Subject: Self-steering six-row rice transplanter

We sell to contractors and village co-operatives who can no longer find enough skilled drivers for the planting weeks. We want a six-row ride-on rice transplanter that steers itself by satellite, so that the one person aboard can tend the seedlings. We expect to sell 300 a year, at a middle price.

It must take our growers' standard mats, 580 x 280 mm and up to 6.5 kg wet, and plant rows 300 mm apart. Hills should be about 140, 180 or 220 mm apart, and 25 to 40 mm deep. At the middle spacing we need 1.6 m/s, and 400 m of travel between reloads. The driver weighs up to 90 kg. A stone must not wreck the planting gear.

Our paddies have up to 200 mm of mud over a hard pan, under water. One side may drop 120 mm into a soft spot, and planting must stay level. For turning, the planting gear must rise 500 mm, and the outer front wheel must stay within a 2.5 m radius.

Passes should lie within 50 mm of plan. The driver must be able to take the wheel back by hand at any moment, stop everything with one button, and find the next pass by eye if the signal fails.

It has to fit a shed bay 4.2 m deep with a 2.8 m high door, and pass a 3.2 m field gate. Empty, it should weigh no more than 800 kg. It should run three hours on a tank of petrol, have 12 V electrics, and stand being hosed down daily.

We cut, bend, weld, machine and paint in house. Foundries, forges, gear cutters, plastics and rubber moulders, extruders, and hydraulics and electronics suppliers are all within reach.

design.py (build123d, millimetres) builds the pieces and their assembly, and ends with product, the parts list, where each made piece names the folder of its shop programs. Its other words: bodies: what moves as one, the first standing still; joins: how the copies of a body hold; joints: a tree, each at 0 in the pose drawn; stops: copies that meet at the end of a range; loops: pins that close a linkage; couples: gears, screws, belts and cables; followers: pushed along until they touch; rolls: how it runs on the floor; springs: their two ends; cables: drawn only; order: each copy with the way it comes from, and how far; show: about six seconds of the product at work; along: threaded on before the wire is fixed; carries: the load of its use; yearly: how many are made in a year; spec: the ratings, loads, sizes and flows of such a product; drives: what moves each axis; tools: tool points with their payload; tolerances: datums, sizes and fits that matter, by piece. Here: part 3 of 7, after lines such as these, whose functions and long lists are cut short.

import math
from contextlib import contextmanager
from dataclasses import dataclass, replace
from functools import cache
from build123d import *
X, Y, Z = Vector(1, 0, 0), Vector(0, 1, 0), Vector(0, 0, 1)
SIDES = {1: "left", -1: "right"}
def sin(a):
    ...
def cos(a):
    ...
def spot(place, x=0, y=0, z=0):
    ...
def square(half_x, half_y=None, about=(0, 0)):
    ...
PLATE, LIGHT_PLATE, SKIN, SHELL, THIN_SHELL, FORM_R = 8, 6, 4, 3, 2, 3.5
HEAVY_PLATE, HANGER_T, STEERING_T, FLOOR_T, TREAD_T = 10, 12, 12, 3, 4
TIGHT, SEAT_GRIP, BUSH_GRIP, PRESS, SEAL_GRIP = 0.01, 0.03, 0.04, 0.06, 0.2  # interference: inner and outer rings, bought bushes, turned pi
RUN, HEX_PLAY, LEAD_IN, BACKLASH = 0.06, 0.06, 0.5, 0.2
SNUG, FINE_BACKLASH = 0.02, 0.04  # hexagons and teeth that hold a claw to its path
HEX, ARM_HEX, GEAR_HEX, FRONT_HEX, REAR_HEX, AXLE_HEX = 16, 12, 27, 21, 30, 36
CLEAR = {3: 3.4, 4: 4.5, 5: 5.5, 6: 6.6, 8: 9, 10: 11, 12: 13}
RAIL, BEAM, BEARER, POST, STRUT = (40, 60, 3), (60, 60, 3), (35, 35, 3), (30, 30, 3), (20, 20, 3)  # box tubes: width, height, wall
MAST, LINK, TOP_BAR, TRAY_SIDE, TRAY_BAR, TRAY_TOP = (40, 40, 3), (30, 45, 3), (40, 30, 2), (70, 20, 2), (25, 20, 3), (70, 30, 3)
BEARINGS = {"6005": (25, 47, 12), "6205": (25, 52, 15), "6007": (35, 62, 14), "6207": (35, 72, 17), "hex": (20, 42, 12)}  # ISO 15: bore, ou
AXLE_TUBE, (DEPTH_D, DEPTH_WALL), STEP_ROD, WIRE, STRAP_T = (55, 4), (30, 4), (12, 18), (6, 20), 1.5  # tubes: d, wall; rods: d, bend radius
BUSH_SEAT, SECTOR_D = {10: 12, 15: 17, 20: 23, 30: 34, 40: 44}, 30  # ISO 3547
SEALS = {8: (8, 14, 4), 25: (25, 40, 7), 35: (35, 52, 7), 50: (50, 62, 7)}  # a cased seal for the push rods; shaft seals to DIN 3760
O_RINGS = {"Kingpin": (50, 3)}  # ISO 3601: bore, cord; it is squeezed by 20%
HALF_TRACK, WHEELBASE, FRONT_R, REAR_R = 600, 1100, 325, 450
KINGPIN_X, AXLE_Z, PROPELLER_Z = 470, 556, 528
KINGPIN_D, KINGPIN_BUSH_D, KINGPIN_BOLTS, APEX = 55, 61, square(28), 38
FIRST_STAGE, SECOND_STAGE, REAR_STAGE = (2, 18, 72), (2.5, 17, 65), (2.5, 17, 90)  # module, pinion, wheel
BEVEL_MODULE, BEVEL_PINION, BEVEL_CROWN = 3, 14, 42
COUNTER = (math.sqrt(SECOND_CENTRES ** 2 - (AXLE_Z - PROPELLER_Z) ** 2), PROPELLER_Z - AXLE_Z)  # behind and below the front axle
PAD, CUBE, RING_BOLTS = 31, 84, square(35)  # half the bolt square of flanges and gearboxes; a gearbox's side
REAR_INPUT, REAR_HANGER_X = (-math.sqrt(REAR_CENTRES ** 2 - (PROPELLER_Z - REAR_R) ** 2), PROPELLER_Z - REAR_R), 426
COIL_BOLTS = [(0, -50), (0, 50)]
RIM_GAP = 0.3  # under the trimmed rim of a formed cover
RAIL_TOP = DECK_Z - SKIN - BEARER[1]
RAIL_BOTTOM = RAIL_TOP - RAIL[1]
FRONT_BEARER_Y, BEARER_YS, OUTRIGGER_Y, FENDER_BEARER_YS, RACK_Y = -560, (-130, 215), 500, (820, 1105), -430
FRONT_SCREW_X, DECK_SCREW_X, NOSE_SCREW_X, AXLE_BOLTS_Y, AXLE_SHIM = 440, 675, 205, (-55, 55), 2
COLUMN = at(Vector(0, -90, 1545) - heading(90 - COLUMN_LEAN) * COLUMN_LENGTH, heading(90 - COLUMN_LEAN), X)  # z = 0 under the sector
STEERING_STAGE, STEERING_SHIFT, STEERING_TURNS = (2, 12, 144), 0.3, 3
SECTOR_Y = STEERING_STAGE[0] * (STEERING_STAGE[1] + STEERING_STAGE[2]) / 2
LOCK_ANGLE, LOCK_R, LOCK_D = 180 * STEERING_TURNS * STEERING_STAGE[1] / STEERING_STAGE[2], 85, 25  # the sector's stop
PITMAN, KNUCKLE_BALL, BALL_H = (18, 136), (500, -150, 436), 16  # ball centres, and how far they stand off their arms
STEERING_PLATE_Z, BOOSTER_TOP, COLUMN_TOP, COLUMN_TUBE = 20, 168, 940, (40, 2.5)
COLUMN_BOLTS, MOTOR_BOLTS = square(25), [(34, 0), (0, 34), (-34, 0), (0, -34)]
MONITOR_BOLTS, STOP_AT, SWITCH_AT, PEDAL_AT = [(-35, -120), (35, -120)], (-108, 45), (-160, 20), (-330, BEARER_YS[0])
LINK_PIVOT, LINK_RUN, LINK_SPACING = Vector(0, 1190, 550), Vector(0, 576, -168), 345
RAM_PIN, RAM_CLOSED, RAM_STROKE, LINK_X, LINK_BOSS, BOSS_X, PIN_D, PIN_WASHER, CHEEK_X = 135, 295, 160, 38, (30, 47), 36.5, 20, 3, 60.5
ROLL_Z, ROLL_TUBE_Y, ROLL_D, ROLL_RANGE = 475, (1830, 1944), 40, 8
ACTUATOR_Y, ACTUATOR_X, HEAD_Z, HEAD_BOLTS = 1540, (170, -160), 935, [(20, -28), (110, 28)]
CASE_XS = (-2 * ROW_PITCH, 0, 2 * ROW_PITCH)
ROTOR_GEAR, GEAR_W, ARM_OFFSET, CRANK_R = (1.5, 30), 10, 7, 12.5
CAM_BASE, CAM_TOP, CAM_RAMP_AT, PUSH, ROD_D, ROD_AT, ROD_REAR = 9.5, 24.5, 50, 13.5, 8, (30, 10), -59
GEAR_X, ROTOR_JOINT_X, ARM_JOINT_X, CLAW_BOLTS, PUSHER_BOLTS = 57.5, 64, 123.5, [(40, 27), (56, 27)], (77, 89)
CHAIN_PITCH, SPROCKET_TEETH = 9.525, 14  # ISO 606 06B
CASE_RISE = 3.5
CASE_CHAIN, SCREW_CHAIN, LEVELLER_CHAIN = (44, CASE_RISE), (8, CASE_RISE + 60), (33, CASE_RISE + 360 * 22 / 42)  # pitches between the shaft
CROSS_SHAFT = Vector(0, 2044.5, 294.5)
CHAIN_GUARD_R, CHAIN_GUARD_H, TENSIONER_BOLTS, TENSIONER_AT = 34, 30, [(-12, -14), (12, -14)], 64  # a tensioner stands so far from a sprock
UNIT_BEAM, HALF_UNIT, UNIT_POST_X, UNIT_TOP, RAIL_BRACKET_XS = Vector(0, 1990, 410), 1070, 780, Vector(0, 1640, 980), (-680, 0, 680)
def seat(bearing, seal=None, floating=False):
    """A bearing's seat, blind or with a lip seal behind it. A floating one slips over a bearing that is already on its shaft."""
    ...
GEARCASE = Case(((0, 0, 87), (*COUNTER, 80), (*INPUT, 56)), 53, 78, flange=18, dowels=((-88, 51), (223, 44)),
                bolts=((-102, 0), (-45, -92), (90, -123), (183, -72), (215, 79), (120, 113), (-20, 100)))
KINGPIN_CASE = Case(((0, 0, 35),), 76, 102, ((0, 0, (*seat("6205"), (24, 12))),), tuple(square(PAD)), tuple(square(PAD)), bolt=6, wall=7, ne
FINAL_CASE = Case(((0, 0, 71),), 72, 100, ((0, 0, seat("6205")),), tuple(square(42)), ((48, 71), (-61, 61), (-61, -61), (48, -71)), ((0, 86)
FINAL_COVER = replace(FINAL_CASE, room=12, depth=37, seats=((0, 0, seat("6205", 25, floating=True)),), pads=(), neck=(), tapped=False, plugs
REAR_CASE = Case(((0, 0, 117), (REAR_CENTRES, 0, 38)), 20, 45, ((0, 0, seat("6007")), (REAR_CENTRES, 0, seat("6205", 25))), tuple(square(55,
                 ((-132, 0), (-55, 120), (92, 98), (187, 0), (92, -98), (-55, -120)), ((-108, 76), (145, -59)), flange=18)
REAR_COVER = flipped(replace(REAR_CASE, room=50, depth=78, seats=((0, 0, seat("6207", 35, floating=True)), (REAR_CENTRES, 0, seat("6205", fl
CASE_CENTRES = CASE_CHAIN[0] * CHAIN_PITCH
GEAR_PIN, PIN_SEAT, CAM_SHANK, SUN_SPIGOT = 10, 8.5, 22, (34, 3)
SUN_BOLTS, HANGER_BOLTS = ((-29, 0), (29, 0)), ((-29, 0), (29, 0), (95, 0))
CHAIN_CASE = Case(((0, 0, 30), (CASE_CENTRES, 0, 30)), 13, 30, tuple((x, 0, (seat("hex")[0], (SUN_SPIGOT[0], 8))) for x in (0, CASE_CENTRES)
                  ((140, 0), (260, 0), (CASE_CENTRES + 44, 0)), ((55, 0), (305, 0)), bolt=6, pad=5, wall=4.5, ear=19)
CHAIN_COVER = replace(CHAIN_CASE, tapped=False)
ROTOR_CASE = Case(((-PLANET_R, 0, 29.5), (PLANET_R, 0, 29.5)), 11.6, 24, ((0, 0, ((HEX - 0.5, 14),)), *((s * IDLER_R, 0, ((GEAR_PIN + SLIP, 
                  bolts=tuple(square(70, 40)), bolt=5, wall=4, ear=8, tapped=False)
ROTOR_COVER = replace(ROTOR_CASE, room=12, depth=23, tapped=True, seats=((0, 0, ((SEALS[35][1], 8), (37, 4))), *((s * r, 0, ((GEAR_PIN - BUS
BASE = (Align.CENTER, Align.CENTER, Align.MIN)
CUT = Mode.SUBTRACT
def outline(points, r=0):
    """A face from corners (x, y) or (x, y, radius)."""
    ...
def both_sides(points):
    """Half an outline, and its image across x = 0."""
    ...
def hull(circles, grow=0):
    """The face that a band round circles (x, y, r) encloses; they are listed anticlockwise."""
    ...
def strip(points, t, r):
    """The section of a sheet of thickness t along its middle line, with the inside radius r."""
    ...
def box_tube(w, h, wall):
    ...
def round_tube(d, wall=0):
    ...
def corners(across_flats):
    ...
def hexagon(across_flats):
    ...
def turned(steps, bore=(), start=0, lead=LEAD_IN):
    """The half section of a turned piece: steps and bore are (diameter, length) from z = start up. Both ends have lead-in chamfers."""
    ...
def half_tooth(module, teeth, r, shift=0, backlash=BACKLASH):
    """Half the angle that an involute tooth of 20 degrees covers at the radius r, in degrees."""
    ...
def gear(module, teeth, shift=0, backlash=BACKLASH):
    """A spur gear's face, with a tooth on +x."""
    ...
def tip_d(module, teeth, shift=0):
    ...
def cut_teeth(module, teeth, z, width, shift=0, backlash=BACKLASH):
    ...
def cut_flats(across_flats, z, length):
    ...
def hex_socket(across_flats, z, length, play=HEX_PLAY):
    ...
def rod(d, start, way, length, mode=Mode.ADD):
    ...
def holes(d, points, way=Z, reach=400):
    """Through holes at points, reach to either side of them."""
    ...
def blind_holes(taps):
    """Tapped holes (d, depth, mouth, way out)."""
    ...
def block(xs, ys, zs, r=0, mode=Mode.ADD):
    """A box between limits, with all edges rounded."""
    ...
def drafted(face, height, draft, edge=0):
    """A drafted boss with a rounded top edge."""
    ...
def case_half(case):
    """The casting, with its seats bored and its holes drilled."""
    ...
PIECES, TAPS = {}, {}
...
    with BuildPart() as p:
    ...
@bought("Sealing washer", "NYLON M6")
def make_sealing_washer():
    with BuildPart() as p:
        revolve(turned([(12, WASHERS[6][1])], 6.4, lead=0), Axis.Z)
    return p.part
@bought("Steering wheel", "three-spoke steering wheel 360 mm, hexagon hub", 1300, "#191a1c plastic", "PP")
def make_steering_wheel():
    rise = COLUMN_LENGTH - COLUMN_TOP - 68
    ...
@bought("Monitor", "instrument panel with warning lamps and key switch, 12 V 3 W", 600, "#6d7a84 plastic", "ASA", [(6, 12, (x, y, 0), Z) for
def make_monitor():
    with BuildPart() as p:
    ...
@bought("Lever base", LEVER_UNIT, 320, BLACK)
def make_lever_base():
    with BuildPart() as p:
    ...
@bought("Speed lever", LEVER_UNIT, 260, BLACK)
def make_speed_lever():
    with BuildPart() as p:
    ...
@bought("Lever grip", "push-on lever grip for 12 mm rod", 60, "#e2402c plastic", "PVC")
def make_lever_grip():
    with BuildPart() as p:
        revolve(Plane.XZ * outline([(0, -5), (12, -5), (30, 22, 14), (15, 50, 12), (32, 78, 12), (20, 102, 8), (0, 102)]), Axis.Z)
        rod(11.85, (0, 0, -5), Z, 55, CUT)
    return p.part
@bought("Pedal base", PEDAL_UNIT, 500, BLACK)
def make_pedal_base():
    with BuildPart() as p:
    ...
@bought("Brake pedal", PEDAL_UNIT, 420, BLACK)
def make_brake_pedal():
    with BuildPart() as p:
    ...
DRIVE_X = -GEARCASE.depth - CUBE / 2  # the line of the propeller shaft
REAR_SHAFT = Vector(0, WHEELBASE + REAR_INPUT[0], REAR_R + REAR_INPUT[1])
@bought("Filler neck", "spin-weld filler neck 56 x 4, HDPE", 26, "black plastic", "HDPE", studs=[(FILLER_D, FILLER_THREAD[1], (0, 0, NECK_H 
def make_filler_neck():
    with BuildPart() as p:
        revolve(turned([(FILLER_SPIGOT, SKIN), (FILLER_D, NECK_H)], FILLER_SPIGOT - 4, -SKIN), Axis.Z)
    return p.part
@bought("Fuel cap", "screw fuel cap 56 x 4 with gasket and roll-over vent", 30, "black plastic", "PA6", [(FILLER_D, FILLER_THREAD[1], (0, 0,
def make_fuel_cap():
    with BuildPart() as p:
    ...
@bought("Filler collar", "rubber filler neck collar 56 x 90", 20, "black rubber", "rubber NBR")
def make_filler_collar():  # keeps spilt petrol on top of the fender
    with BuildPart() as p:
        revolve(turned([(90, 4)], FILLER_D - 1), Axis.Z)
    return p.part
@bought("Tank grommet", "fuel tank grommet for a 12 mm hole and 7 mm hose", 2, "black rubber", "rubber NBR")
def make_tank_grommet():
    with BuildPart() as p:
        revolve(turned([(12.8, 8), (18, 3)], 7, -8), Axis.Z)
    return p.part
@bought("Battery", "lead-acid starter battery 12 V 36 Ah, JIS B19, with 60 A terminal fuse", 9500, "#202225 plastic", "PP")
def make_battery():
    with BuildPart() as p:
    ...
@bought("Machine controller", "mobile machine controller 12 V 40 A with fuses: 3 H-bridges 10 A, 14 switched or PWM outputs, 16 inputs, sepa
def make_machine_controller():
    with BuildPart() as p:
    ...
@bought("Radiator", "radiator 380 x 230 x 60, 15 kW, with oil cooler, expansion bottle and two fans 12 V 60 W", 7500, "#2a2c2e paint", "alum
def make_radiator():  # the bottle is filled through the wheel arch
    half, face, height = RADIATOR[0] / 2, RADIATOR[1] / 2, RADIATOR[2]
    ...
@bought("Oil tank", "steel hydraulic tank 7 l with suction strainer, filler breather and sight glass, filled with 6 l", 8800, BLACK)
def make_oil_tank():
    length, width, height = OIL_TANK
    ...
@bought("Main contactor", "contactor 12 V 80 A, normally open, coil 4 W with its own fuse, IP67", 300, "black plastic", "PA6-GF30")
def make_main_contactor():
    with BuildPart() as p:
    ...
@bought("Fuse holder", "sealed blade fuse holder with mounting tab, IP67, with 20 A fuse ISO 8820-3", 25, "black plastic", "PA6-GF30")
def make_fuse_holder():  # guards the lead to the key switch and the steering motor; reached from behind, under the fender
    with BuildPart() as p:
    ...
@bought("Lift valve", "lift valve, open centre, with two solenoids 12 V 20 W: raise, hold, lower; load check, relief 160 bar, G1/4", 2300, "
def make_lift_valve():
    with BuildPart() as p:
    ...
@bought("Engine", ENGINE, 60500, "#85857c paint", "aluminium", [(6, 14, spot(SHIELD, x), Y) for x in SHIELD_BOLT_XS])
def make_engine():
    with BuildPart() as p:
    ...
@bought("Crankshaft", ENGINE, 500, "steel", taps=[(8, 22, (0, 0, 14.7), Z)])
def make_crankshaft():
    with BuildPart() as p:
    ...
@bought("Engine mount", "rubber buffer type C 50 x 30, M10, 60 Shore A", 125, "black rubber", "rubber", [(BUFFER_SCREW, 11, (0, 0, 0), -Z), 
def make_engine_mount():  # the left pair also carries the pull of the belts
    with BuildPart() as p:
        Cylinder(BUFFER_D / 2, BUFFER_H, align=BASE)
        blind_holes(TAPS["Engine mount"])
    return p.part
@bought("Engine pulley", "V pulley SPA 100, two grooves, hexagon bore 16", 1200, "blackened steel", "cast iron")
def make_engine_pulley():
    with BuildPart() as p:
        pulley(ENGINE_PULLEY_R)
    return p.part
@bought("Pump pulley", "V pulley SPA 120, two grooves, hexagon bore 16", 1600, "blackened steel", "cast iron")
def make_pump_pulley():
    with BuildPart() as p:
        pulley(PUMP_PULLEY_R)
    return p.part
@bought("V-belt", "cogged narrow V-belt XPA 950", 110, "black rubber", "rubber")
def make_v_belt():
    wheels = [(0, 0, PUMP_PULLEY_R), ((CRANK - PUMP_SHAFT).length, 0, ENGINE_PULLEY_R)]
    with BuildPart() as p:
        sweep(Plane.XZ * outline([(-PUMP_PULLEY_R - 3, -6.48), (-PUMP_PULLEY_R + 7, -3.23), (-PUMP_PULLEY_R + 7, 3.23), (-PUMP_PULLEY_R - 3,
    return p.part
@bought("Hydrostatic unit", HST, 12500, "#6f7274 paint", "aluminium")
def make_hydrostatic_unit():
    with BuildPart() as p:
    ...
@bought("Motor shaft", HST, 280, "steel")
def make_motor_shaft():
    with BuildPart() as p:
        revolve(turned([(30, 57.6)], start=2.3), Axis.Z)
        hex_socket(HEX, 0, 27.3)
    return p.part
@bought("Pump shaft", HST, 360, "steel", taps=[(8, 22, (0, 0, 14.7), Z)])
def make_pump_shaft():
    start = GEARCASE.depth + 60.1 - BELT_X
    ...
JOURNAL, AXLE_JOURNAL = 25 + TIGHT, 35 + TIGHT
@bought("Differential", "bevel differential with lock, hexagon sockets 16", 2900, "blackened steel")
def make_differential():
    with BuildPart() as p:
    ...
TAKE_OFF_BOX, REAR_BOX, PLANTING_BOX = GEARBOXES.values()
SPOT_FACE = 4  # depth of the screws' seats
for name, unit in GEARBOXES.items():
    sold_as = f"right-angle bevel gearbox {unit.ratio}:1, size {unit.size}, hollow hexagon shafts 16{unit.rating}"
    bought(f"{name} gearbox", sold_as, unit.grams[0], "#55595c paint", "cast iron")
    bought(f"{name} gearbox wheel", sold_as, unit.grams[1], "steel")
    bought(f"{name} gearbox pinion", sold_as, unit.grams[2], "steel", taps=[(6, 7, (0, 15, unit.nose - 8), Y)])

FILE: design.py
def make_gearbox(unit, noses):
    """The hollow shaft runs along z; noses are the ways in which pinions leave."""
    half = unit.size / 2
    with BuildPart() as p:
        extrude(outline(square(half), 8), half, both=True)
        for way in noses:
            rod(52, (0, 0, 0), way, half + 14)
        Cylinder(half - 7, 54.2, mode=CUT)
        for way in noses:
            rod(30.1, (0, 0, 0), way, unit.nose, CUT)
            if unit.collar:
                rod(unit.collar + 0.1, way * (half - 0.1), way, 8.2, CUT)
        holes(30.1, [(0, 0)])
        holes(CLEAR[8], square(unit.pad))
        holes(15, [(x, y, -half) for x, y in square(unit.pad)], reach=SPOT_FACE)
    return p.part


def make_gearbox_wheel(unit):
    r, ratio, half = unit.wheel_r, unit.ratio, unit.size / 2 - 1
    with BuildPart() as p:
        revolve(Plane.XZ * outline([(0, -half), (15, -half), (15, -27), (r, -27), (r, -r / ratio - 0.3), (15, -15 / ratio - 0.3), (15, half), (0, half)]), Axis.Z)
        hex_socket(HEX, -half, 2 * half)
    return p.part


def make_gearbox_pinion(unit):
    r, ratio = unit.wheel_r, unit.ratio
    with BuildPart() as p:
        revolve(Plane.XZ * outline([(0, 16), (16 / ratio, 16), (r / ratio, r), (r / ratio, r + 1), (15, r + 1), (15, unit.nose), (0, unit.nose)]), Axis.Z)
        if unit.collar:
            rod(unit.collar, (0, 0, unit.size / 2), Z, 8)
        hex_socket(HEX, unit.nose - 28, 28)
        rod(6, (0, 0, unit.nose - 8), Y, 16, CUT)
    return p.part


@made("Propeller shaft", SHAFT_STEEL, "zinc steel")
def make_propeller_shaft():
    with BuildPart() as p:
        extrude(hexagon(HEX), REAR_SHAFT.Y - COUNTER[0] - TAKE_OFF_BOX.nose - REAR_BOX.nose + 2 * 27)
    return p.part


# ---------------------------------------------------------------- Front axle
AXLE_END = KINGPIN_X + APEX - KINGPIN_CASE.depth
KINGPIN_LENGTH = AXLE_Z - FRONT_R
SOCKET_FLOOR, PINION_FLOOR = 24, 62  # from a bevel gear's apex to the floor of its socket


@made("Axle tube")
def make_axle_tube():
    with BuildPart() as p:
        extrude(round_tube(*AXLE_TUBE), AXLE_END - GEARCASE.depth - 2 * PLATE)
    return p.part


@made("Axle flange")
def make_axle_flange():
    with BuildPart() as p:
        extrude(outline(square(45), 14), PLATE)
        holes(30, [(0, 0)])
        holes(CLEAR[8], square(PAD))
    return p.part


@made("Axle hanger")
def make_axle_hanger():
    z = RAIL_BOTTOM + RAIL[1] / 2 - AXLE_Z
    with BuildPart() as p:
        extrude(outline(both_sides([(48, -48, 16), (80, z - 35, 20), (80, z + 24, 12)])), PLATE)
        holes(55.2, [(0, 0)])
        holes(16, square(PAD))  # ways for the driver
        holes(CLEAR[12], [(y, z) for y in AXLE_BOLTS_Y])
    return p.part


@bought("Axle shim", "pack of slotted shims 50 x 50, slot 13, leaves of 0.5", 32, "stainless steel")
def make_axle_shim():  # fills what welding leaves between hanger and rail, 0 to 4
    with BuildPart() as p:
        extrude(outline(square(25), 4), AXLE_SHIM)
        extrude(hull([(0, y, CLEAR[12] / 2) for y in (0, -30)]), AXLE_SHIM, both=True, mode=CUT)
    return p.part


@made("Half shaft", SHAFT_STEEL, "steel")
def make_half_shaft():
    with BuildPart() as p:
        extrude(hexagon(HEX), KINGPIN_X - SOCKET_FLOOR - 35.4)
    return p.part


@made("Kingpin shaft", SHAFT_STEEL, "steel")
def make_kingpin_shaft():
    with BuildPart() as p:
        extrude(hexagon(HEX), KINGPIN_LENGTH - SOCKET_FLOOR - PINION_FLOOR - 0.4)
    return p.part


def bevel_gear(teeth, mate, back):
    """Straight bevel teeth on their root cone, the apex at the origin and a tooth on +x. back: the rest of the half section."""
    m, cone, toe = BEVEL_MODULE, math.degrees(math.atan2(teeth, mate)), 0.7
    pitch, out = Vector(m * teeth / 2, 0, m * mate / 2), Vector(cos(cone), 0, -sin(cone))
    virtual = teeth / cos(cone)

    def flank(height, side):
        r = m * virtual / 2 + height
        a = half_tooth(m, virtual, r, backlash=0.4)
        return pitch + out * (r * cos(a) - m * virtual / 2) + Y * side * r * sin(a)

    def section(size):
        rows = [[flank(h * m, side) * size for h in (-1.5, -0.1, 0.8)] for side in SIDES]
        return Face(Wire([*(Edge.make_three_point_arc(*row) for row in rows), *(Edge.make_line(rows[0][k], rows[1][k]) for k in (0, 2))]))
    root = pitch - out * 1.25 * m
    revolve(Plane.XZ * outline([(0, root.Z * (toe - 0.02)), (root.X * (toe - 0.02), root.Z * (toe - 0.02)), (root.X * 1.02, root.Z * 1.02), *back]), Axis.Z)
    tooth = Solid.make_loft([section(size).outer_wire() for size in (toe, 1)], ruled=True)
    with PolarLocations(0, teeth):
        add(tooth)


@bought("Mitre gear", "hardened mitre gear, module 3, 14 teeth, hexagon socket 16", 190, "steel")
def make_mitre_gear():
    with BuildPart() as p:
        bevel_gear(BEVEL_PINION, BEVEL_PINION, [(15.5, 29), (15.5, APEX), (JOURNAL / 2, APEX), (JOURNAL / 2, APEX + 15), (0, APEX + 15)])
        hex_socket(HEX, SOCKET_FLOOR, 40)
    return p.part


@bought("Bevel pinion", "hardened bevel pinion, module 3, 14 teeth, hexagon socket 16", 200, "steel")
def make_bevel_pinion():
    with BuildPart() as p:
        bevel_gear(BEVEL_PINION, BEVEL_CROWN, [(15.5, 68), (15.5, 71), (JOURNAL / 2, 71), (JOURNAL / 2, 86), (0, 86)])
        hex_socket(HEX, PINION_FLOOR, 40)
    return p.part


@bought("Crown wheel", "hardened bevel wheel, module 3, 42 teeth, hexagon bore 27", 1050, "steel")
def make_crown_wheel():
    with BuildPart() as p:
        bevel_gear(BEVEL_CROWN, BEVEL_PINION, [(61, 30), (22, 30), (21, 33.9), (0, 33.9)])
        rod(44, (0, 0, 14), Z, 5)
        hex_socket(GEAR_HEX, 0, 40)
    return p.part


@made("Kingpin case", CAST, "aluminium")
def make_kingpin_case():
    reach = KINGPIN_CASE.neck[1]
    with BuildPart() as p:
        case_half(KINGPIN_CASE)
        split(bisect_by=Plane.YZ.offset(reach), keep=Keep.BOTTOM)
        rod(KINGPIN_D, (15, 0, APEX), X, reach, CUT)
        blind_holes([(6, 17, (reach, y, APEX + z), X) for y, z in KINGPIN_BOLTS])
    return p.part


@made("Kingpin lid", finish="zinc steel")
def make_kingpin_lid():
    with BuildPart() as p:
        extrude(outline(square(42), 11), 3)
        holes(CLEAR[6], KINGPIN_CASE.bolts)
    return p.part


KEEPER_DROP, KEEPER_GROOVE = 116, (47, 7.4)  # from the upper apex to the two screws that keep the final case on the kingpin; the groove for their points


@made("Kingpin", GEAR_STEEL, "steel")
def make_kingpin():
    with BuildPart() as p:
        journal, ring = KINGPIN_D - RUN, seat("6005")[0]
        revolve(turned([(KINGPIN_D - 0.04, 22), (98, 8), (66, 8), (journal, 8), (O_RINGS["Kingpin"][0] + 0.2, 4), (journal, 24.3), KEEPER_GROOVE, (journal, 40.3)], [ring, (40, 98), ring], APEX), Axis.Z)
        holes(CLEAR[6], KINGPIN_BOLTS)
    return p.part


@made("Kingpin bush", BRONZE, "bronze")
def make_kingpin_bush():
    with BuildPart() as p:
        revolve(turned([(68, 3), (KINGPIN_BUSH_D + PRESS, 72)], KINGPIN_D + 0.04, 76), Axis.Z)  # the bore closes as it is pressed in
        holes(CLEAR[10], [(0, 0, KEEPER_DROP)], Y)
    return p.part


@bought("Keeper screw", "set screw with long dog point ISO 4028 M10 x 20, 45H, thread lock", 9, "blackened steel", studs=[(10, 15, (0, 0, 20), -Z)])
def make_keeper_screw():
    with BuildPart() as p:
        revolve(turned([(7, 5), (10, 15)], lead=0.3), Axis.Z)
        extrude(Pos(0, 0, 15) * hexagon(5), 5, mode=CUT)
    return p.part


@made("Final case", CAST, "aluminium")
def make_final_case():
    reach = FINAL_CASE.neck[1]
    with BuildPart() as p:
        case_half(FINAL_CASE)
        split(bisect_by=Plane.YZ.offset(reach), keep=Keep.BOTTOM)
        rod(KINGPIN_BUSH_D, (60, 0, APEX), X, reach, CUT)
        holes(10, [(KINGPIN_LENGTH - KEEPER_DROP, 0, APEX)], Y)
    return p.part


@made("Final cover", CAST, "aluminium")
def make_final_cover():
    with BuildPart() as p:
        case_half(FINAL_COVER)
    return p.part


FRONT_HUB_FROM = HALF_TRACK - KINGPIN_X - 43.5


@made("Front axle", SHAFT_STEEL, "steel")
def make_front_axle():
    with BuildPart() as p:
        revolve(turned([(JOURNAL, 15), (corners(GEAR_HEX), 20), (33, 64), (JOURNAL, FRONT_HUB_FROM - 50), (corners(FRONT_HEX), 53.5)], start=-49), Axis.Z)
        cut_flats(GEAR_HEX, -34, 20)
        cut_flats(FRONT_HEX, FRONT_HUB_FROM, 54)
        blind_holes([(10, 22, (0, 0, FRONT_HUB_FROM + 53.5), Z)])
    return p.part


def steering_arm(side):
    """About the wheel's centre on the kingpin's axis; the flange under the ball points outward."""
    x, (ball_x, ball_y, ball_z) = APEX - FINAL_CASE.depth - STEERING_T / 2, KNUCKLE_BALL
    z = ball_z - FRONT_R - BALL_H - STEERING_T / 2
    extrude(Plane.XZ * strip([(side * x, -70), (side * x, z), (side * (ball_x - KINGPIN_X + 20), z)], STEERING_T, 25), 200, both=True)
    extrude(Plane.YZ * outline([(60, -60, 12), (60, 57, 12), (-60, 57), (ball_y + 36, 50, 6), (ball_y + 36, z + 10), (ball_y - 22, z + 10), (ball_y - 22, z - 90, 20), (-55, -60, 12)]), 100, both=True, mode=Mode.INTERSECT)
    holes(CLEAR[10], [(0, y, z) for z, y in FINAL_CASE.pads], X)
    holes(12.2, [(side * (ball_x - KINGPIN_X), ball_y, z)], reach=10)


@made("Left steering arm", FRAME_STEEL)
def make_left_steering_arm():
    with BuildPart() as p:
        steering_arm(1)
    return p.part


@made("Right steering arm", FRAME_STEEL)
def make_right_steering_arm():
    with BuildPart() as p:
        steering_arm(-1)
    return p.part


# ---------------------------------------------------------------- Rear axle
REAR_JOINT_X = REAR_HANGER_X + HANGER_T + REAR_CASE.depth
CLUTCH_X = REAR_JOINT_X - 47.2  # the side clutches' outer faces
SIDE_CLUTCH = "spring-engaged multi-disc clutch 130 N m, hexagon sockets 16, opened by a stationary coil 12 V 30 W"


@made("Rear case", CAST, "aluminium")
def make_rear_case():
    with BuildPart() as p:
        case_half(REAR_CASE)
    return p.part


@made("Rear cover", CAST, "aluminium")
def make_rear_cover():
    with BuildPart() as p:
        case_half(REAR_COVER)
    return p.part

@made("Rear pinion", CASE_STEEL, "steel")
def make_rear_pinion():
    module, teeth, _ = REAR_STAGE
    with BuildPart() as p:
        revolve(turned([(corners(HEX), 28), (JOURNAL, 27), (32, 6), (tip_d(module, teeth), 28), (32, REAR_COVER.room - 14), (JOURNAL, 15)], start=-75), Axis.Z)
        cut_teeth(module, teeth, -14, 28)
        cut_flats(HEX, -75, 28)
    return p.part


@made("Rear gear", CASE_STEEL, "steel")
def make_rear_gear():
    module, _, teeth = REAR_STAGE
    with BuildPart() as p:
        revolve(turned([(tip_d(module, teeth), 22), (54, 8.9)], lead=0), Axis.Z)
        cut_teeth(module, teeth, 0, 22)
        hex_socket(AXLE_HEX, 0, 31)
        with PolarLocations(66, 8, 15):
            Hole(12.5)
    return p.part


REAR_HUB_FROM = HALF_TRACK - REAR_JOINT_X - 30


@made("Rear axle", SHAFT_STEEL, "steel")
def make_rear_axle():
    with BuildPart() as p:
        revolve(turned([(AXLE_JOURNAL, 14), (corners(AXLE_HEX), 31), (43, REAR_COVER.room - 11), (AXLE_JOURNAL, REAR_HUB_FROM - REAR_COVER.room), (corners(REAR_HEX), 59.5)], start=-34), Axis.Z)
        cut_flats(AXLE_HEX, -20, 31)
        cut_flats(REAR_HEX, REAR_HUB_FROM, 60)
        blind_holes([(12, 29, (0, 0, REAR_HUB_FROM + 59.5), Z)])
    return p.part


@made("Rear cross shaft", SHAFT_STEEL, "zinc steel")
def make_rear_cross_shaft():
    with BuildPart() as p:
        extrude(hexagon(HEX), CLUTCH_X - 52.2, both=True)
    return p.part


@bought("Side clutch", SIDE_CLUTCH, 1300, "blackened steel", taps=[(6, 12, (0, 20, -70), Y)])
def make_side_clutch():
    with BuildPart() as p:
        revolve(turned([(40, 20), (60, 48), (40, 12)], start=-80), Axis.Z)
        hex_socket(HEX, -80, 28)
        hex_socket(HEX, -28, 28)
        rod(6, (0, 0, -70), Y, 21, CUT)
    return p.part


@bought("Clutch coil", SIDE_CLUTCH, 620, "zinc steel")
def make_clutch_coil():  # frees the inner rear wheel in a tight turn
    with BuildPart() as p:
        Cylinder(42, 30, align=BASE)
        extrude(hull([(x, y, 10) for x, y in COIL_BOLTS]), 4, dir=Z)
        holes(60.6, [(0, 0)])
        holes(CLEAR[6], COIL_BOLTS)
    return p.part


# ---------------------------------------------------------------- Steering gear
BOOSTER, STEERING_MOTOR = "hydraulic steering torque generator 60 N m", "brushless hollow-shaft steering gear motor 12 V 100 W, 9 N m, 18 N m peak, with encoder and driver"
SECTOR = COLUMN * Pos(0, SECTOR_Y, 0) * Rot(0, 0, -90)  # x toward the pinion
CHEEK_GAP, BOSS_TOP, BOSS_FOOT, BOSS_DS, SENSOR_BOLTS = 70, 73, 12.2, (46, 62), [(-26.5, 0), (26.5, 0)]
SECTOR_Z, TIE_ROD_D = -2, 16


def tie_rod_ends(side):
    return spot(SECTOR, -PITMAN[1], side * PITMAN[0], SECTOR_Z - BALL_H), Vector(side * KNUCKLE_BALL[0], *KNUCKLE_BALL[1:])


@made("Steering plate")
def make_steering_plate():
    with BuildPart() as p:
        extrude(outline(square(CHEEK_GAP, 124, (0, 66)), 3), PLATE)
        holes(36, [(0, 0)])
        holes(BOSS_DS[0] + 0.2, [(0, SECTOR_Y)])
        holes(LOCK_D + 0.2, [(0, SECTOR_Y - LOCK_R)])
        holes(CLEAR[8], square(PAD))
    return p.part


@made("Steering cheek")
def make_steering_cheek():
    front, rear = spot(COLUMN, 0, -65, 13), spot(COLUMN, 0, 185, 13)
    with BuildPart() as p:
        extrude(outline([(front.Y, front.Z, 8), (rear.Y, rear.Z, 8), (BEARER_YS[0] + 13, RAIL_TOP), (BEARER_YS[0] - 30, RAIL_TOP), (-185, 515, 30), (-335, 545, 30),
                         (RACK_Y + 45, RAIL_BOTTOM - 6), (RACK_Y + RAIL[0] / 2, RAIL_BOTTOM - 6), (RACK_Y + RAIL[0] / 2, RAIL_BOTTOM - 60)]), LIGHT_PLATE)
    return p.part


@made("Sector boss")
def make_sector_boss():
    with BuildPart() as p:
        revolve(turned([(BOSS_DS[0], 28 - BOSS_FOOT), (BOSS_DS[1], BOSS_TOP - 28)], [(BUSH_SEAT[SECTOR_D], 60 - BOSS_FOOT), (43, BOSS_TOP - 60)], BOSS_FOOT), Axis.Z)
        blind_holes([(4, 12, (*q, BOSS_TOP), Z) for q in SENSOR_BOLTS])
    return p.part


@made("Sector", CASE_STEEL, "steel")
def make_sector():
    module, _, teeth = STEERING_STAGE
    with BuildPart() as p:
        extrude(outline([(x, s * y, r) for s in SIDES for x, y, r in [(170, 122, 0), (82, 122, 0), (-18, 28, 30), (-95, 20, 30), (-PITMAN[1] + 8, 38, 10), (-PITMAN[1] - 20, 38, 16)][::s]]), STEERING_T)
        with BuildSketch():
            add(outline(square(60, 140, (120, 0))))
            add(Rot(0, 0, 180 / teeth) * gear(module, teeth, -STEERING_SHIFT), mode=CUT)
        extrude(amount=STEERING_T, mode=CUT)
        holes(SECTOR_D, [(0, 0)])
        holes(12.2, [(-PITMAN[1], s * PITMAN[0]) for s in SIDES])
        with BuildSketch():
            SlotArc(Edge.make_circle(LOCK_R, start_angle=-LOCK_ANGLE, end_angle=LOCK_ANGLE), LOCK_D + 0.6)
        extrude(amount=STEERING_T, mode=CUT)
    return p.part


@made("Steering stop")
def make_steering_stop():
    with BuildPart() as p:
        extrude(round_tube(LOCK_D), STEERING_PLATE_Z + PLATE)
    return p.part


@made("Sector shaft", STAINLESS, "stainless steel")
def make_sector_shaft():
    with BuildPart() as p:
        revolve(turned([(38, 4), (SECTOR_D + PRESS, STEERING_T), (SECTOR_D, 52.2), (28.6, 1.6), (SECTOR_D, 3.2)], start=SECTOR_Z - 4), Axis.Z)
    return p.part


@bought("Circlip 30", "external circlip DIN 471 30 x 1.5", 3.3, "blackened steel", "spring steel")
def make_circlip_30():
    with BuildPart() as p:
        revolve(turned([(35.6, 1.5)], 28.6, lead=0), Axis.Z)
        block((10, 20), (-1.5, 1.5), (0, 2), mode=CUT)
    return p.part


@bought("Sensor magnet", "MAGNET 6x3")
def make_sensor_magnet():
    with BuildPart() as p:
        Cylinder(3, 3, align=BASE)
    return p.part


@bought("Angle sensor", "magnetic absolute angle encoder 5 V, 0.5 to 4.5 V over 120 degrees, IP67", 45, "black plastic", "PBT-GF30")
def make_angle_sensor():
    with BuildPart() as p:
        revolve(turned([(BOSS_DS[1], 4), (32, 14)]), Axis.Z)
        holes(CLEAR[4], SENSOR_BOLTS)
    return p.part


@made("Steering pinion", CASE_STEEL, "steel")
def make_steering_pinion():
    module, teeth, _ = STEERING_STAGE
    with BuildPart() as p:
        revolve(turned([(tip_d(module, teeth, STEERING_SHIFT), 14), (corners(HEX), 36)], start=-2), Axis.Z)
        cut_teeth(module, teeth, -2, 14, STEERING_SHIFT)
        cut_flats(HEX, 12, 36)
    return p.part


BOOSTER_FOOT = STEERING_PLATE_Z + PLATE


@bought("Torque generator", BOOSTER, 4200, "#3c3f42 paint", "cast iron", [(8, 16, (x, y, BOOSTER_FOOT), -Z) for x, y in square(PAD)] + [(6, 14, (x, y, BOOSTER_TOP), Z) for x, y in COLUMN_BOLTS])
def make_torque_generator():
    with BuildPart() as p:
        extrude(Pos(0, 0, BOOSTER_FOOT) * outline(square(42), 10), 70)
        rod(82, (0, 0, BOOSTER_TOP), -Z, 75)
        holes(30.1, [(0, 0)])
        blind_holes(TAPS["Torque generator"])
    return p.part


@bought("Generator spool", BOOSTER, 700, "steel", taps=[(6, 7, (0, 15, 16.2), Y)])
def make_generator_spool():
    with BuildPart() as p:
        revolve(turned([(30, BOOSTER_TOP - 13)], start=12), Axis.Z)
        hex_socket(HEX, 12, 37)
        hex_socket(HEX, BOOSTER_TOP - 35, 35)
        rod(6, (0, 0, 16.2), Y, 16, CUT)
    return p.part


@made("Column tube")
def make_column_tube():
    with BuildPart() as p:
        extrude(round_tube(*COLUMN_TUBE), COLUMN_TOP - BOOSTER_TOP - 2 * PLATE)
    return p.part


@made("Column flange")
def make_column_flange():
    with BuildPart() as p:
        extrude(round_tube(88, 31), PLATE)
        holes(CLEAR[6], COLUMN_BOLTS)
        holes(6, MOTOR_BOLTS)
    return p.part


WHEEL_SEAT = COLUMN_TOP + 68


@made("Steering shaft", SHAFT_STEEL, "zinc steel")
def make_steering_shaft():
    length = WHEEL_SEAT + 24 - BOOSTER_TOP + 35
    with BuildPart() as p:
        extrude(hexagon(HEX), length)
        blind_holes([(8, 18, (0, 0, length), Z)])
    return p.part


@made("Dash plate", finish="#566068 paint")
def make_dash_plate():
    with BuildPart() as p:
        extrude(outline([(55, -140), (55, 55), (-70, 72), (-135, 72), (-184, 36), (-184, -4), (-55, -20), (-55, -140)], 12), 3)
        holes(24, [(0, 0)])
        holes(22.3, [STOP_AT, SWITCH_AT])  # IEC 60947-5-1
        holes(CLEAR[6], MOTOR_BOLTS + MONITOR_BOLTS)
    return p.part


@bought("Stop button", "emergency stop button 22 mm, latching, 2 NC, 20 A", 60, "#c8281e plastic", "PA6", studs=[(22, 14, (0, 0, 0), -Z)])
def make_stop_button():
    with BuildPart() as p:
        revolve(turned([(20, 26), (22, 14), (29, 8), (18, 8), (38, 12)], start=-40, lead=2), Axis.Z)
    return p.part


@bought("Planting lever", "joystick switch 22 mm, IP67, detents for raise, hold, lower and plant, sideways for the left and right marker", 70, "black plastic", "PA6", studs=[(22, 14, (0, 0, 0), -Z)])
def make_planting_lever():
    with BuildPart() as p:
        revolve(turned([(20, 26), (22, 14), (29, 6), (18, 12), (8, 40), (20, 24)], start=-40, lead=2), Axis.Z)
    return p.part


@bought("Stop button nut", "panel nut M22 x 1", 4, "black plastic", "PA6", [(22, 6, (0, 0, 6), Z)])
def make_stop_button_nut():
    with BuildPart() as p:
        extrude(hexagon(27), 6)
        holes(22, [(0, 0)])
    return p.part


@bought("Steering motor", STEERING_MOTOR, 3300, "#15171b paint", "aluminium")
def make_steering_motor():
    with BuildPart() as p:
        add(drafted(round_tube(160), 52, 6, 14))
        holes(40.1, [(0, 0)])
        holes(CLEAR[6], MOTOR_BOLTS)
        for x, y in MOTOR_BOLTS:
            rod(12, (x, y, 36), Z, 20, CUT)
    return p.part


@bought("Steering rotor", STEERING_MOTOR, 490, "blackened steel", taps=[(6, 12, (0, 20, 57), Y)])
def make_steering_rotor():
    with BuildPart() as p:
        revolve(turned([(40, 61)], start=1), Axis.Z)
        hex_socket(HEX, 0, 62)
        rod(6, (0, 0, 57), Y, 21, CUT)
    return p.part


ROD_END = "steering ball joint, bore 12, M16 female shank, with two conical spacers, 32 wide"


@bought("Jam nut M16", "thin nut M16, small hexagon 22 to JIS B 1181", 14, taps=[(TIE_ROD_D, 8, (0, 0, 8), Z)])
def make_jam_nut_m16():
    with BuildPart() as p:
        extrude(hexagon(22), 8)
        holes(TIE_ROD_D, [(0, 0)])
    return p.part


@bought("Tie rod end", ROD_END, 100, taps=[(TIE_ROD_D, 22, (0, 0, 50), Z)])
def make_tie_rod_end():
    with BuildPart() as p:
        rod(30, (-6, 0, 0), X, 12)
        revolve(turned([(17.5, 11), (21, 26)], start=13, lead=0), Axis.Z)
        extrude(Pos(0, 0, 43.5) * Rot(0, 0, 30) * hexagon(22), 6.5)
        Sphere(11.15, rotation=(0, 90, 0), mode=CUT)
        blind_holes(TAPS["Tie rod end"])
    return p.part


@bought("Tie rod ball", ROD_END, 26, "chrome")
def make_tie_rod_ball():
    with BuildPart() as p:
        Sphere(11.1)
        Cylinder(7.4, 2 * BALL_H)  # with its two spacers
        Hole(6)
    return p.part


@made("Tie rod", FRAME_STEEL, "zinc steel")
def make_tie_rod():
    inner, outer = tie_rod_ends(1)
    with BuildPart() as p:
        extrude(round_tube(TIE_ROD_D), (outer - inner).length - 60)
    return p.part


# ---------------------------------------------------------------- Lift and hitch
HITCH_FOOT = LINK_PIVOT + LINK_RUN
RAM_EYE = LINK_PIVOT + Z * LINK_SPACING + LINK_RUN.normalized() * RAM_PIN
RAM, ACTUATOR = "hydraulic cylinder 40/25 x 160, eye ends for 20 mm pins, 180 bar, single-acting, with position sensor and a breather filter in the rod-side port", "linear actuator 12 V 60 W, 1000 N, stroke 150, 30 mm/s, with potentiometer"


def link(pins):
    extrude(Pos(0, 0, -24) * box_tube(*LINK), LINK_RUN.length + 48)
    holes(LINK_BOSS[0], [(0, 0, z) for z in pins], X)


@made("Lower link", FRAME_STEEL)
def make_lower_link():
    with BuildPart() as p:
        link([0, LINK_RUN.length])
    return p.part


@made("Upper link", FRAME_STEEL)
def make_upper_link():
    with BuildPart() as p:
        link([0, RAM_PIN, LINK_RUN.length])
    return p.part


@made("Link boss")
def make_link_boss():
    with BuildPart() as p:
        revolve(turned([(LINK_BOSS[0] - 0.1, LINK_BOSS[1])], PIN_D + 0.25, -LINK_BOSS[1] / 2), Axis.Z)
    return p.part


@made("Link tie")
def make_link_tie():
    with BuildPart() as p:
        extrude(box_tube(*POST), LINK_X - LINK[0] / 2, both=True)
    return p.part


PIN_LENGTHS = {"Link pin": 2 * (CHEEK_X + PLATE) + PIN_WASHER, "Ram pin": 2 * BOSS_X + LINK_BOSS[1]}


@bought("Pin washer", "ISO7089 M20")
def make_pin_washer():
    with BuildPart() as p:
        revolve(turned([(37, PIN_WASHER)], PIN_D + 1, lead=0), Axis.Z)
    return p.part


@bought("Link pin", "shoulder screw ISO 7379 20 x 140, M16", 440, studs=[(16, 22, (0, 0, -PIN_LENGTHS["Link pin"]), -Z)])
def make_link_pin():
    with BuildPart() as p:
        shoulder_screw(PIN_D, PIN_LENGTHS["Link pin"], 16, 22)
    return p.part


@bought("Ram pin", "shoulder screw ISO 7379 20 x 120, M16", 390, studs=[(16, 22, (0, 0, -PIN_LENGTHS["Ram pin"]), -Z)])
def make_ram_pin():
    with BuildPart() as p:
        shoulder_screw(PIN_D, PIN_LENGTHS["Ram pin"], 16, 22)
    return p.part


@bought("Lift cylinder", RAM, 2583, BLACK)
def make_lift_cylinder():
    with BuildPart() as p:
        extrude(Plane.YZ * hull([(0, 0, 20), (0, 45, 16)]), 12.5, both=True)
        rod(45, (0, 0, 50), Z, RAM_CLOSED - 85)
        for z in (65, RAM_CLOSED - 55):
            rod(20, (0, 0, z), -Y, 35)  # ports
        rod(16, (0, -32, 57), Z, 33)  # elbow
        rod(16, (0, -35, RAM_CLOSED - 55), -Y, 10)  # breather
        rod(25.1, (0, 0, 60), Z, RAM_CLOSED, CUT)
        holes(PIN_D + 0.1, [(0, 0, 0)], X)
    return p.part


@bought("Lift rod", RAM, 1020, "chrome")
def make_lift_rod():
    with BuildPart() as p:
        rod(40, (-12.5, 0, 0), X, 25)
        rod(24.9, (0, 0, -14), -Z, RAM_CLOSED - 74)
        holes(PIN_D + 0.1, [(0, 0, 0)], X)
    return p.part


PROP_SPAN, PROP_HOLE = 180, 80  # from its foot to the middle of the bosses that it carries, and to its screw


@made("Lift prop", finish="#e5b31b paint")
def make_lift_prop():
    """Slips over the raised ram's rod from behind. It stands on the barrel and carries the bosses beside the rod's eye; a lip at each end keeps it there."""
    top = PROP_SPAN - 11
    with BuildPart() as p:
        extrude(strip(both_sides([(18, 46), (18, LIGHT_PLATE / 2)]), LIGHT_PLATE, 8), 200, both=True)
        extrude(Plane.YZ * outline([(-1, 0), (40, 0), (40, -4), (50, -4), (50, top), (16, top), (16, top - 11), (-1, top - 11)]), 50, both=True, mode=Mode.INTERSECT)
        holes(LINK_BOSS[0] + 0.3, [(0, 20, PROP_SPAN)], X)
        holes(CLEAR[6], [(0, 0, PROP_HOLE)], Y, 10)
    return p.part


@made("Hitch plate")
def make_hitch_plate():
    y, z, front, rear = HITCH_FOOT.Y, HITCH_FOOT.Z, *ROLL_TUBE_Y
    top = z + LINK_SPACING
    with BuildPart() as p:
        extrude(outline([(y - 30, z - 30, 25), (y + 35, z - 30, 25), (rear, ROLL_Z - 58, 6), (rear, ROLL_Z + 58, 6), (front - 5, ROLL_Z + 70, 30), (y + 32, top + 22, 30),
                         (ACTUATOR_Y + 38, HEAD_Z), (ACTUATOR_Y - 35, HEAD_Z), (ACTUATOR_Y - 35, HEAD_Z - 28, 15), (y - 30, top - 22, 30)]), PLATE)
        holes(PIN_D + 0.2, [(y, z), (y, top)])
    return p.part


@made("Hitch web")
def make_hitch_web():
    with BuildPart() as p:
        extrude(outline(square(CHEEK_X, 48), 2), PLATE)
        holes(60.2, [(0, 0)])
    return p.part


@made("Roll tube")
def make_roll_tube():
    with BuildPart() as p:
        revolve(turned([(60, ROLL_TUBE_Y[1] - ROLL_TUBE_Y[0])], BUSH_SEAT[ROLL_D]), Axis.Z)
    return p.part


@made("Hitch head")
def make_hitch_head():
    with BuildPart() as p:
        extrude(outline(square(150, 60, (72, 0)), 8), LIGHT_PLATE)
        holes(6, HEAD_BOLTS)
    return p.part


@made("Actuator lug")
def make_actuator_lug():
    foot = HEAD_Z + LIGHT_PLATE - UNIT_TOP.Z
    with BuildPart() as p:
        extrude(outline(both_sides([(22, foot), (14, 14, 12)])), 10)
        holes(8, [(0, 0)])
    return p.part


@bought("Roll actuator", ACTUATOR, 1100, "aluminium", "aluminium")
def make_roll_actuator():
    with BuildPart() as p:
        extrude(Plane.YZ * hull([(0, 0, 11), (0, 25, 11)]), 10, both=True)
        block((-20, 20), (-20, 60), (26, 60), 8)
        rod(32, (0, 0, 55), Z, 170)
        rod(38, (0, 39, 55), Z, 85)  # motor
        rod(20.1, (0, 0, 55), Z, 200, CUT)
        holes(10, [(0, 0, 0)], X)
    return p.part


@bought("Roll rod", ACTUATOR, 220, "stainless steel")
def make_roll_rod():
    with BuildPart() as p:
        rod(20, (0, 0, 11), -Z, 211)
        holes(10, [(0, 0, 0)], X)
    return p.part


COVER_OPEN_X = -50


def actuator_cover_body(inset, below=0):
    grow = below * math.tan(math.radians(5)) - inset
    return drafted(Pos(0, 0, -below) * outline(square(165 + grow, 58 + grow, (53, 0)), 28 + grow), 122 - inset + below, 5, 10 - inset)


@made("Actuator cover", "ASA", WHITE)
def make_actuator_cover():
    with BuildPart() as p:
        add(actuator_cover_body(0))
        add(actuator_cover_body(THIN_SHELL, 10), mode=CUT)
        split(bisect_by=Plane.XY.offset(RIM_GAP))
        split(bisect_by=Plane.YZ.offset(COVER_OPEN_X))
        holes(7, HEAD_BOLTS)
    return p.part


# ---------------------------------------------------------------- Planting drive
PLANTING_CLUTCH, CARDAN = "power take-off unit: three-step change gear 1.25, 1 and 0.8 with electromagnetic clutch 12 V 30 W, 50 N m, and position encoder", "telescopic cardan shaft 120 N m, hexagon ends 16"
YOKE, CARDAN_TUBE = 42, 545  # from the cross to the yoke's back; the tube's length
CLUTCH_AT = REAR_SHAFT + Vector(DRIVE_X, REAR_BOX.nose, 0)
CARDAN_FRONT, CARDAN_REAR = CLUTCH_AT + Y * (77 + YOKE), CROSS_SHAFT + Vector(DRIVE_X, -PLANTING_BOX.nose - YOKE, 0)


@bought("Planting clutch", PLANTING_CLUTCH, 2100, BLACK, taps=[(6, 12, (0, 38, -22), Y)])
def make_planting_clutch():
    with BuildPart() as p:
        revolve(turned([(76, 87)], [(52.06, 29), (62.1, 53), (30.1, 5)], -30), Axis.Z)
        block((-28, 28), (-82, -33), (-5, 57), 10)  # layshaft
        for d, length in ((10, 62), (24, 16)):  # its push-pull selector, with three detents
            rod(d, (-90, -60, 26), X, length)
        rod(6, (0, 0, -22), Y, 39, CUT)
    return p.part


@bought("Clutch rotor", PLANTING_CLUTCH, 500, "steel")
def make_clutch_rotor():
    with BuildPart() as p:
        Cylinder(31, 30, align=BASE)
        extrude(hexagon(HEX), -27)
    return p.part


@bought("Clutch hub", PLANTING_CLUTCH, 450, "steel", taps=[(6, 7, (0, 15, 69), Y)])
def make_clutch_hub():
    with BuildPart() as p:
        revolve(turned([(62, 21.6), (30, 25.2)], start=30.2), Axis.Z)
        hex_socket(HEX, 49, 28)
        rod(6, (0, 0, 69), Y, 16, CUT)
    return p.part


def yoke():
    extrude(Plane.YZ * outline([(-10, -YOKE), (10, -YOKE), (10, 10, 9.9), (-10, 10, 9.9)]), 27, both=True)
    block((-20, 20), (-20, 20), (8 - YOKE, 20), mode=CUT)
    rod(36, (0, 0, -YOKE), Z, 8)
    holes(12.06, [(0, 0, 0)], X)


@bought("Cardan yoke", CARDAN, 230, BLACK)
def make_cardan_yoke():
    with BuildPart() as p:
        yoke()
        extrude(Pos(0, 0, -YOKE) * hexagon(HEX), -27)
    return p.part


@bought("Cardan cross", CARDAN, 110, "steel")
def make_cardan_cross():
    with BuildPart() as p:
        Cylinder(11, 18)
        for way in (X, Y):
            rod(12, way * -27, way, 54)
            rod(15, way * -19.9, way, 39.8)
    return p.part


@bought("Cardan tube", CARDAN, 1300, BLACK)
def make_cardan_tube():
    with BuildPart() as p:
        yoke()
        rod(28, (0, 0, -YOKE), -Z, CARDAN_TUBE)
        hex_socket(HEX, -YOKE - CARDAN_TUBE, CARDAN_TUBE - 10)
    return p.part


@bought("Cardan bar", CARDAN, 900, "steel")
def make_cardan_bar():
    with BuildPart() as p:
        yoke()
        extrude(Pos(0, 0, -YOKE) * hexagon(HEX), -330)
    return p.part


SPROCKET_R, CHAIN_PLATE_H = CHAIN_PITCH / 2 / sin(180 / SPROCKET_TEETH), 8.2


def sprocket(hub_d):
    with BuildSketch() as s:
        Circle(SPROCKET_R + 1.8)
        with PolarLocations(SPROCKET_R, SPROCKET_TEETH, 90):
            Circle(3.22, mode=CUT)
            Polygon((-1.6, -2.75), (-1.6, 2.75), (3, 4.9), (3, -4.9), align=None, mode=CUT)
    extrude(s.sketch, 2.65, both=True)
    Cylinder(hub_d / 2, 26)


@bought("Sprocket", "sprocket 06B-1, 14 teeth, hexagon bore 16", 85, "blackened steel", taps=[(6, 5, (0, 13, 9), Y)])
def make_sprocket():
    with BuildPart() as p:
        sprocket(26)
        hex_socket(HEX, -13, 26)
        rod(6, (0, 0, 9), Y, 14, CUT)
    return p.part


@bought("Bored sprocket", "sprocket 06B-1, 14 teeth, bore 20", 115, "blackened steel", taps=[(6, 6, (0, 16, 9), Y)])
def make_bored_sprocket():
    with BuildPart() as p:
        sprocket(32)
        holes(20.04, [(0, 0)])
        rod(6, (0, 0, 9), Y, 17, CUT)
    return p.part


@bought("Safety sprocket", "sprocket 06B-1, 14 teeth, on a synchronous ball-detent torque limiter 20 N m, hexagon bore 16", 130, "blackened steel")
def make_safety_sprocket():  # slips when a claw meets a stone, and comes in again in time with the tray; its inside is left out
    with BuildPart() as p:
        sprocket(26)
        Cylinder(16.5, 24)
        hex_socket(HEX, -13, 26)
    return p.part


@bought("Chain tensioner", "side-mounted spring chain tensioner for 06B, arc shoe, 20 mm travel", 55, "black plastic", "steel", [(5, 6, (x, y, 0), -Z) for x, y in TENSIONER_BOLTS])
def make_chain_tensioner():  # its shoe lies on the slack run of a new chain; body, spring and shoe are one piece
    shoe = -SPROCKET_R - CHAIN_PLATE_H / 2 - 0.05
    with BuildPart() as p:
        block((-18, 18), (shoe - 1, -7), (0, 6))
        extrude(Pos(0, 0, 3) * outline([(-22, shoe - 3), (22, shoe - 3), (22, shoe - 2), (6, shoe, 60), (-6, shoe, 60), (-22, shoe - 2)]), 18)
        holes(5, TENSIONER_BOLTS)
    return p.part


def chain_guard_body(run, inset, below=0):
    grow = below * math.tan(math.radians(4)) - inset
    return drafted(Pos(0, 0, -below) * hull([(x, 0, CHAIN_GUARD_R + grow) for x in (0, run[0] * CHAIN_PITCH)]), CHAIN_GUARD_H + THIN_SHELL - inset + below, 4, 5 - inset)


def guard_posts(run):
    return [(run[0] * CHAIN_PITCH * share, 0) for share in ((0.5,) if run is SCREW_CHAIN else (0.25, 0.65))]


def chain_guard(run, shafts):
    """From the planting shaft along x; shafts: those that pass through it."""
    add(chain_guard_body(run, 0))
    add(chain_guard_body(run, THIN_SHELL, 10), mode=CUT)
    split(bisect_by=Plane.XY.offset(RIM_GAP))
    holes(22, [(x, 0) for x in shafts])
    holes(7, guard_posts(run))


LEVELLER_SEAT = 240  # the driving sprocket's turn on its hexagon
GUARD_KEY_Z = CHAIN_GUARD_H / 2 + 9  # holes for the key to the sprockets' set screws, which also drain a guard


@made("Leveller guard", "ASA", "black plastic")
def make_leveller_guard():
    angle = CASE_RISE + LEVELLER_SEAT + 90 - LEVELLER_CHAIN[1]
    with BuildPart() as p:
        chain_guard(LEVELLER_CHAIN, [0])
        for s in SIDES:
            rod(7, (0, 0, GUARD_KEY_Z), Vector(cos(angle), s * sin(angle)), 2 * CHAIN_GUARD_R, CUT)
    return p.part


@made("Shuttle guard", "ASA", "black plastic")
def make_shuttle_guard():
    shafts = [0, SCREW_CHAIN[0] * CHAIN_PITCH]
    with BuildPart() as p:
        chain_guard(SCREW_CHAIN, shafts)
        for x, way in zip(shafts, (-Y, Y)):
            rod(7, (x, 0, GUARD_KEY_Z), way, 2 * CHAIN_GUARD_R, CUT)
    return p.part


def chain(pitches):
    span, half = pitches * CHAIN_PITCH, SPROCKET_TEETH // 2
    wheels = [(0, 0, SPROCKET_R), (span, 0, SPROCKET_R)]
    rollers = [(k * CHAIN_PITCH, s * SPROCKET_R) for s in SIDES for k in range(pitches + 1)]
    rollers += [(x + s * SPROCKET_R * sin(180 * k / half), SPROCKET_R * cos(180 * k / half)) for x, s in ((0, -1), (span, 1)) for k in range(1, half)]
    plates = Face(hull(wheels, CHAIN_PLATE_H / 2).outer_wire(), [hull(wheels, -CHAIN_PLATE_H / 2).outer_wire()])
    extrude([Pos(0, 0, z) * plates for z in (2.86, -5.36)], 2.5, dir=Z)
    with Locations(*rollers):
        Cylinder(3.175, 5.72)


for name, (pitches, _) in {"Case chain": CASE_CHAIN, "Shuttle chain": SCREW_CHAIN, "Leveller chain": LEVELLER_CHAIN}.items():
    bought(name, f"roller chain 06B-1, simplex, {2 * pitches + SPROCKET_TEETH} pitches", round(3.9 * (2 * pitches + SPROCKET_TEETH)), "grey steel")


def make_chain(pitches):
    with BuildPart() as p:
        chain(pitches)
    return p.part

@made("Planting shaft", SHAFT_STEEL, "zinc steel")
def make_planting_shaft():
    half = CASE_XS[-1] + CHAIN_CASE.room + BEARINGS["hex"][2]
    with BuildPart() as p:
        extrude(hexagon(HEX), half, both=True)
        blind_holes([(8, 18, (0, 0, s * half), Z * s) for s in SIDES])
    return p.part


@made("Chain case", CAST, "aluminium")
def make_chain_case():
    with BuildPart() as p:
        case_half(CHAIN_CASE)
        holes(CLEAR[5], [(CASE_CENTRES - TENSIONER_AT + x, -y) for x, y in TENSIONER_BOLTS])
    return p.part


@made("Chain cover", CAST, "aluminium")
def make_chain_cover():
    with BuildPart() as p:
        case_half(CHAIN_COVER)
    return p.part


# ---------------------------------------------------------------- Rotors and planting arms
LID_T, FINGER_T, SPRING_SEAT, ROD_SEAL_X, ROD_BUSH, BUFFER_LENGTH = 6, 6, -61.3, 60, (12, 25), 44.5
ARM_REACH, GEAR_Z, GEAR_COLLAR = ARM_JOINT_X - ROTOR_JOINT_X, GEAR_X - ROTOR_JOINT_X, 0.4
SLOT_HUB, CRANK_WEB, CRANK_PIN, ARM_JOURNAL, ROTOR_FLOAT = (41, 6.5), (38, 6), (8, 12), 15, 0.3
CRANK_TOP = ROTOR_CASE.room - ROTOR_FLOAT
GEAR_HUB = CRANK_TOP - GEAR_Z - GEAR_W / 2  # sun and idlers reach across the cranks' layer
PUSH_SPRING = {"wire": 1.4, "outer": 12, "active_coils": 15, "free_length": 57, "fitted_length": -CAM_TOP - FINGER_T - SPRING_SEAT}  # 56 N cocked, 27 N fired


@made("Rotor shaft", SHAFT_STEEL, "zinc steel")
def make_rotor_shaft():
    half = ROTOR_JOINT_X + ROTOR_CASE.depth
    with BuildPart() as p:
        extrude(hexagon(HEX), half, both=True)
        blind_holes([(8, 18, (0, 0, s * half), Z * s) for s in SIDES])
    return p.part


@made("Sun flange", CASE_STEEL, "blackened steel")
def make_sun_flange():
    """Its spigot centres it in the chain case; the rotor's lip seal runs on its ground neck."""
    start = GEAR_X - CHAIN_CASE.depth - GEAR_W / 2
    with BuildPart() as p:
        revolve(turned([(SUN_SPIGOT[0] - RUN, SUN_SPIGOT[1]), (68, 5), (40, 4), (AXLE_JOURNAL, start - 9), (corners(GEAR_HEX), 2 * GEAR_W)], 21, -SUN_SPIGOT[1]), Axis.Z)
        cut_flats(GEAR_HEX, start, 2 * GEAR_W)
        holes(CLEAR[5], SUN_BOLTS)
    return p.part


@made("Rotor case", CAST, "aluminium")
def make_rotor_case():
    with BuildPart() as p:
        case_half(ROTOR_CASE)
        hex_socket(HEX, 0, ROTOR_CASE.depth)
    return p.part


@made("Rotor cover", CAST, "aluminium")
def make_rotor_cover():
    with BuildPart() as p:
        case_half(ROTOR_COVER)
    return p.part


def rotor_gear(hub, bore=0):
    """The teeth lie about z = 0. One that runs on a pin has a thrust collar under them."""
    r, tip, half = bore / 2, tip_d(*ROTOR_GEAR) / 2, GEAR_W / 2
    foot = [(r, -half), (r + GEAR_COLLAR, -half - GEAR_COLLAR), (8, -half - GEAR_COLLAR), (9, -half)] if bore else [(0, -half)]
    revolve(Plane.XZ * outline([*foot, (tip - 0.3, -half), (tip, 0.3 - half), (tip, half), (hub[0] / 2, half), (hub[0] / 2, half + hub[1]), (r, half + hub[1])]), Axis.Z)
    cut_teeth(*ROTOR_GEAR, -half, GEAR_W, backlash=FINE_BACKLASH)


@made("Sun gear", CASE_STEEL, "steel")
def make_sun_gear():
    with BuildPart() as p:
        rotor_gear((38, GEAR_HUB))
        hex_socket(GEAR_HEX, -GEAR_W, 3 * GEAR_W, SNUG)
    return p.part


@made("Idler gear", CASE_STEEL, "steel")
def make_idler_gear():
    with BuildPart() as p:
        rotor_gear((20, GEAR_HUB), BUSH_SEAT[GEAR_PIN])
    return p.part


def planet_blank():
    with BuildPart() as p:
        rotor_gear(SLOT_HUB, BUSH_SEAT[GEAR_PIN])
    return p.part


def planet_slot():
    return hull([(s * SLOT_HUB[0] / 2, 0, (CRANK_PIN[0] + FINE_BACKLASH) / 2) for s in SIDES])


@made("Planet gear", CASE_STEEL, "steel")
def make_planet_gear():
    with BuildPart() as p:
        add(planet_blank())
        extrude(Pos(0, 0, GEAR_W / 2) * planet_slot(), SLOT_HUB[1], dir=Z, mode=CUT)
    return p.part


def gear_bush(length):
    """Its bore closes by its grip as it is pressed in, which leaves 0.04 over the pin."""
    revolve(turned([(BUSH_SEAT[GEAR_PIN] + BUSH_GRIP, length)], GEAR_PIN + 2 * BUSH_GRIP, -GEAR_W / 2, lead=0.3), Axis.Z)


@bought("Idler bush", "wrapped bronze plain bush 10 x 12 x 20, bore E8 as fitted", 6, "bronze", BRONZE)
def make_idler_bush():
    with BuildPart() as p:
        gear_bush(20)
    return p.part


@bought("Planet bush", "wrapped bronze plain bush 10 x 12 x 10, bore E8 as fitted", 3, "bronze", BRONZE)
def make_planet_bush():
    with BuildPart() as p:
        gear_bush(10)
    return p.part


@bought("Idler pin", "hardened parallel pin 10 h6 x 40", 24, "steel")
def make_idler_pin():
    with BuildPart() as p:
        revolve(turned([(GEAR_PIN, 40)]), Axis.Z)
    return p.part


@bought("Planet pin", "hardened parallel pin 10 h6 x 18", 11, "steel")
def make_planet_pin():
    with BuildPart() as p:
        revolve(turned([(GEAR_PIN, 18)]), Axis.Z)
    return p.part


@bought("Crank pin", "hardened bearing roller 8 x 12, DIN 5402", 4.7, "steel")
def make_crank_pin():
    with BuildPart() as p:
        revolve(turned([CRANK_PIN]), Axis.Z)
    return p.part


@made("Planet shaft", SHAFT_STEEL, "steel")
def make_planet_shaft():
    with BuildPart() as p:
        revolve(turned([CRANK_WEB, (ARM_JOURNAL - RUN, ARM_REACH - CRANK_TOP), (corners(ARM_HEX), LID_T - 0.3)], start=CRANK_TOP - CRANK_WEB[1]), Axis.Z)
        cut_flats(ARM_HEX, ARM_REACH, LID_T)
        holes(CRANK_PIN[0] - SEAT_GRIP, [(CRANK_R, 0)])
        blind_holes([(6, 15, (0, 0, ARM_REACH + LID_T - 0.3), Z)])
    return p.part


CAM_LOBE_H, CAM_ROOT_R, ARM_BUSH = 10, 2.2, 25
CAM_SLEEVE = [(CAM_SHANK + PRESS, ROTOR_CASE.depth - ROTOR_CASE.room), (SEALS[50][0], 11.5)]


def cam_blank():
    with BuildPart() as p:
        shank, (collar, length) = CAM_SLEEVE
        revolve(turned([shank, (collar, length + CAM_LOBE_H)], [(BUSH_SEAT[ARM_JOURNAL], ARM_BUSH), (ARM_JOURNAL + 0.4, shank[1] + length + CAM_LOBE_H - ARM_BUSH)]), Axis.Z)
    return p.part
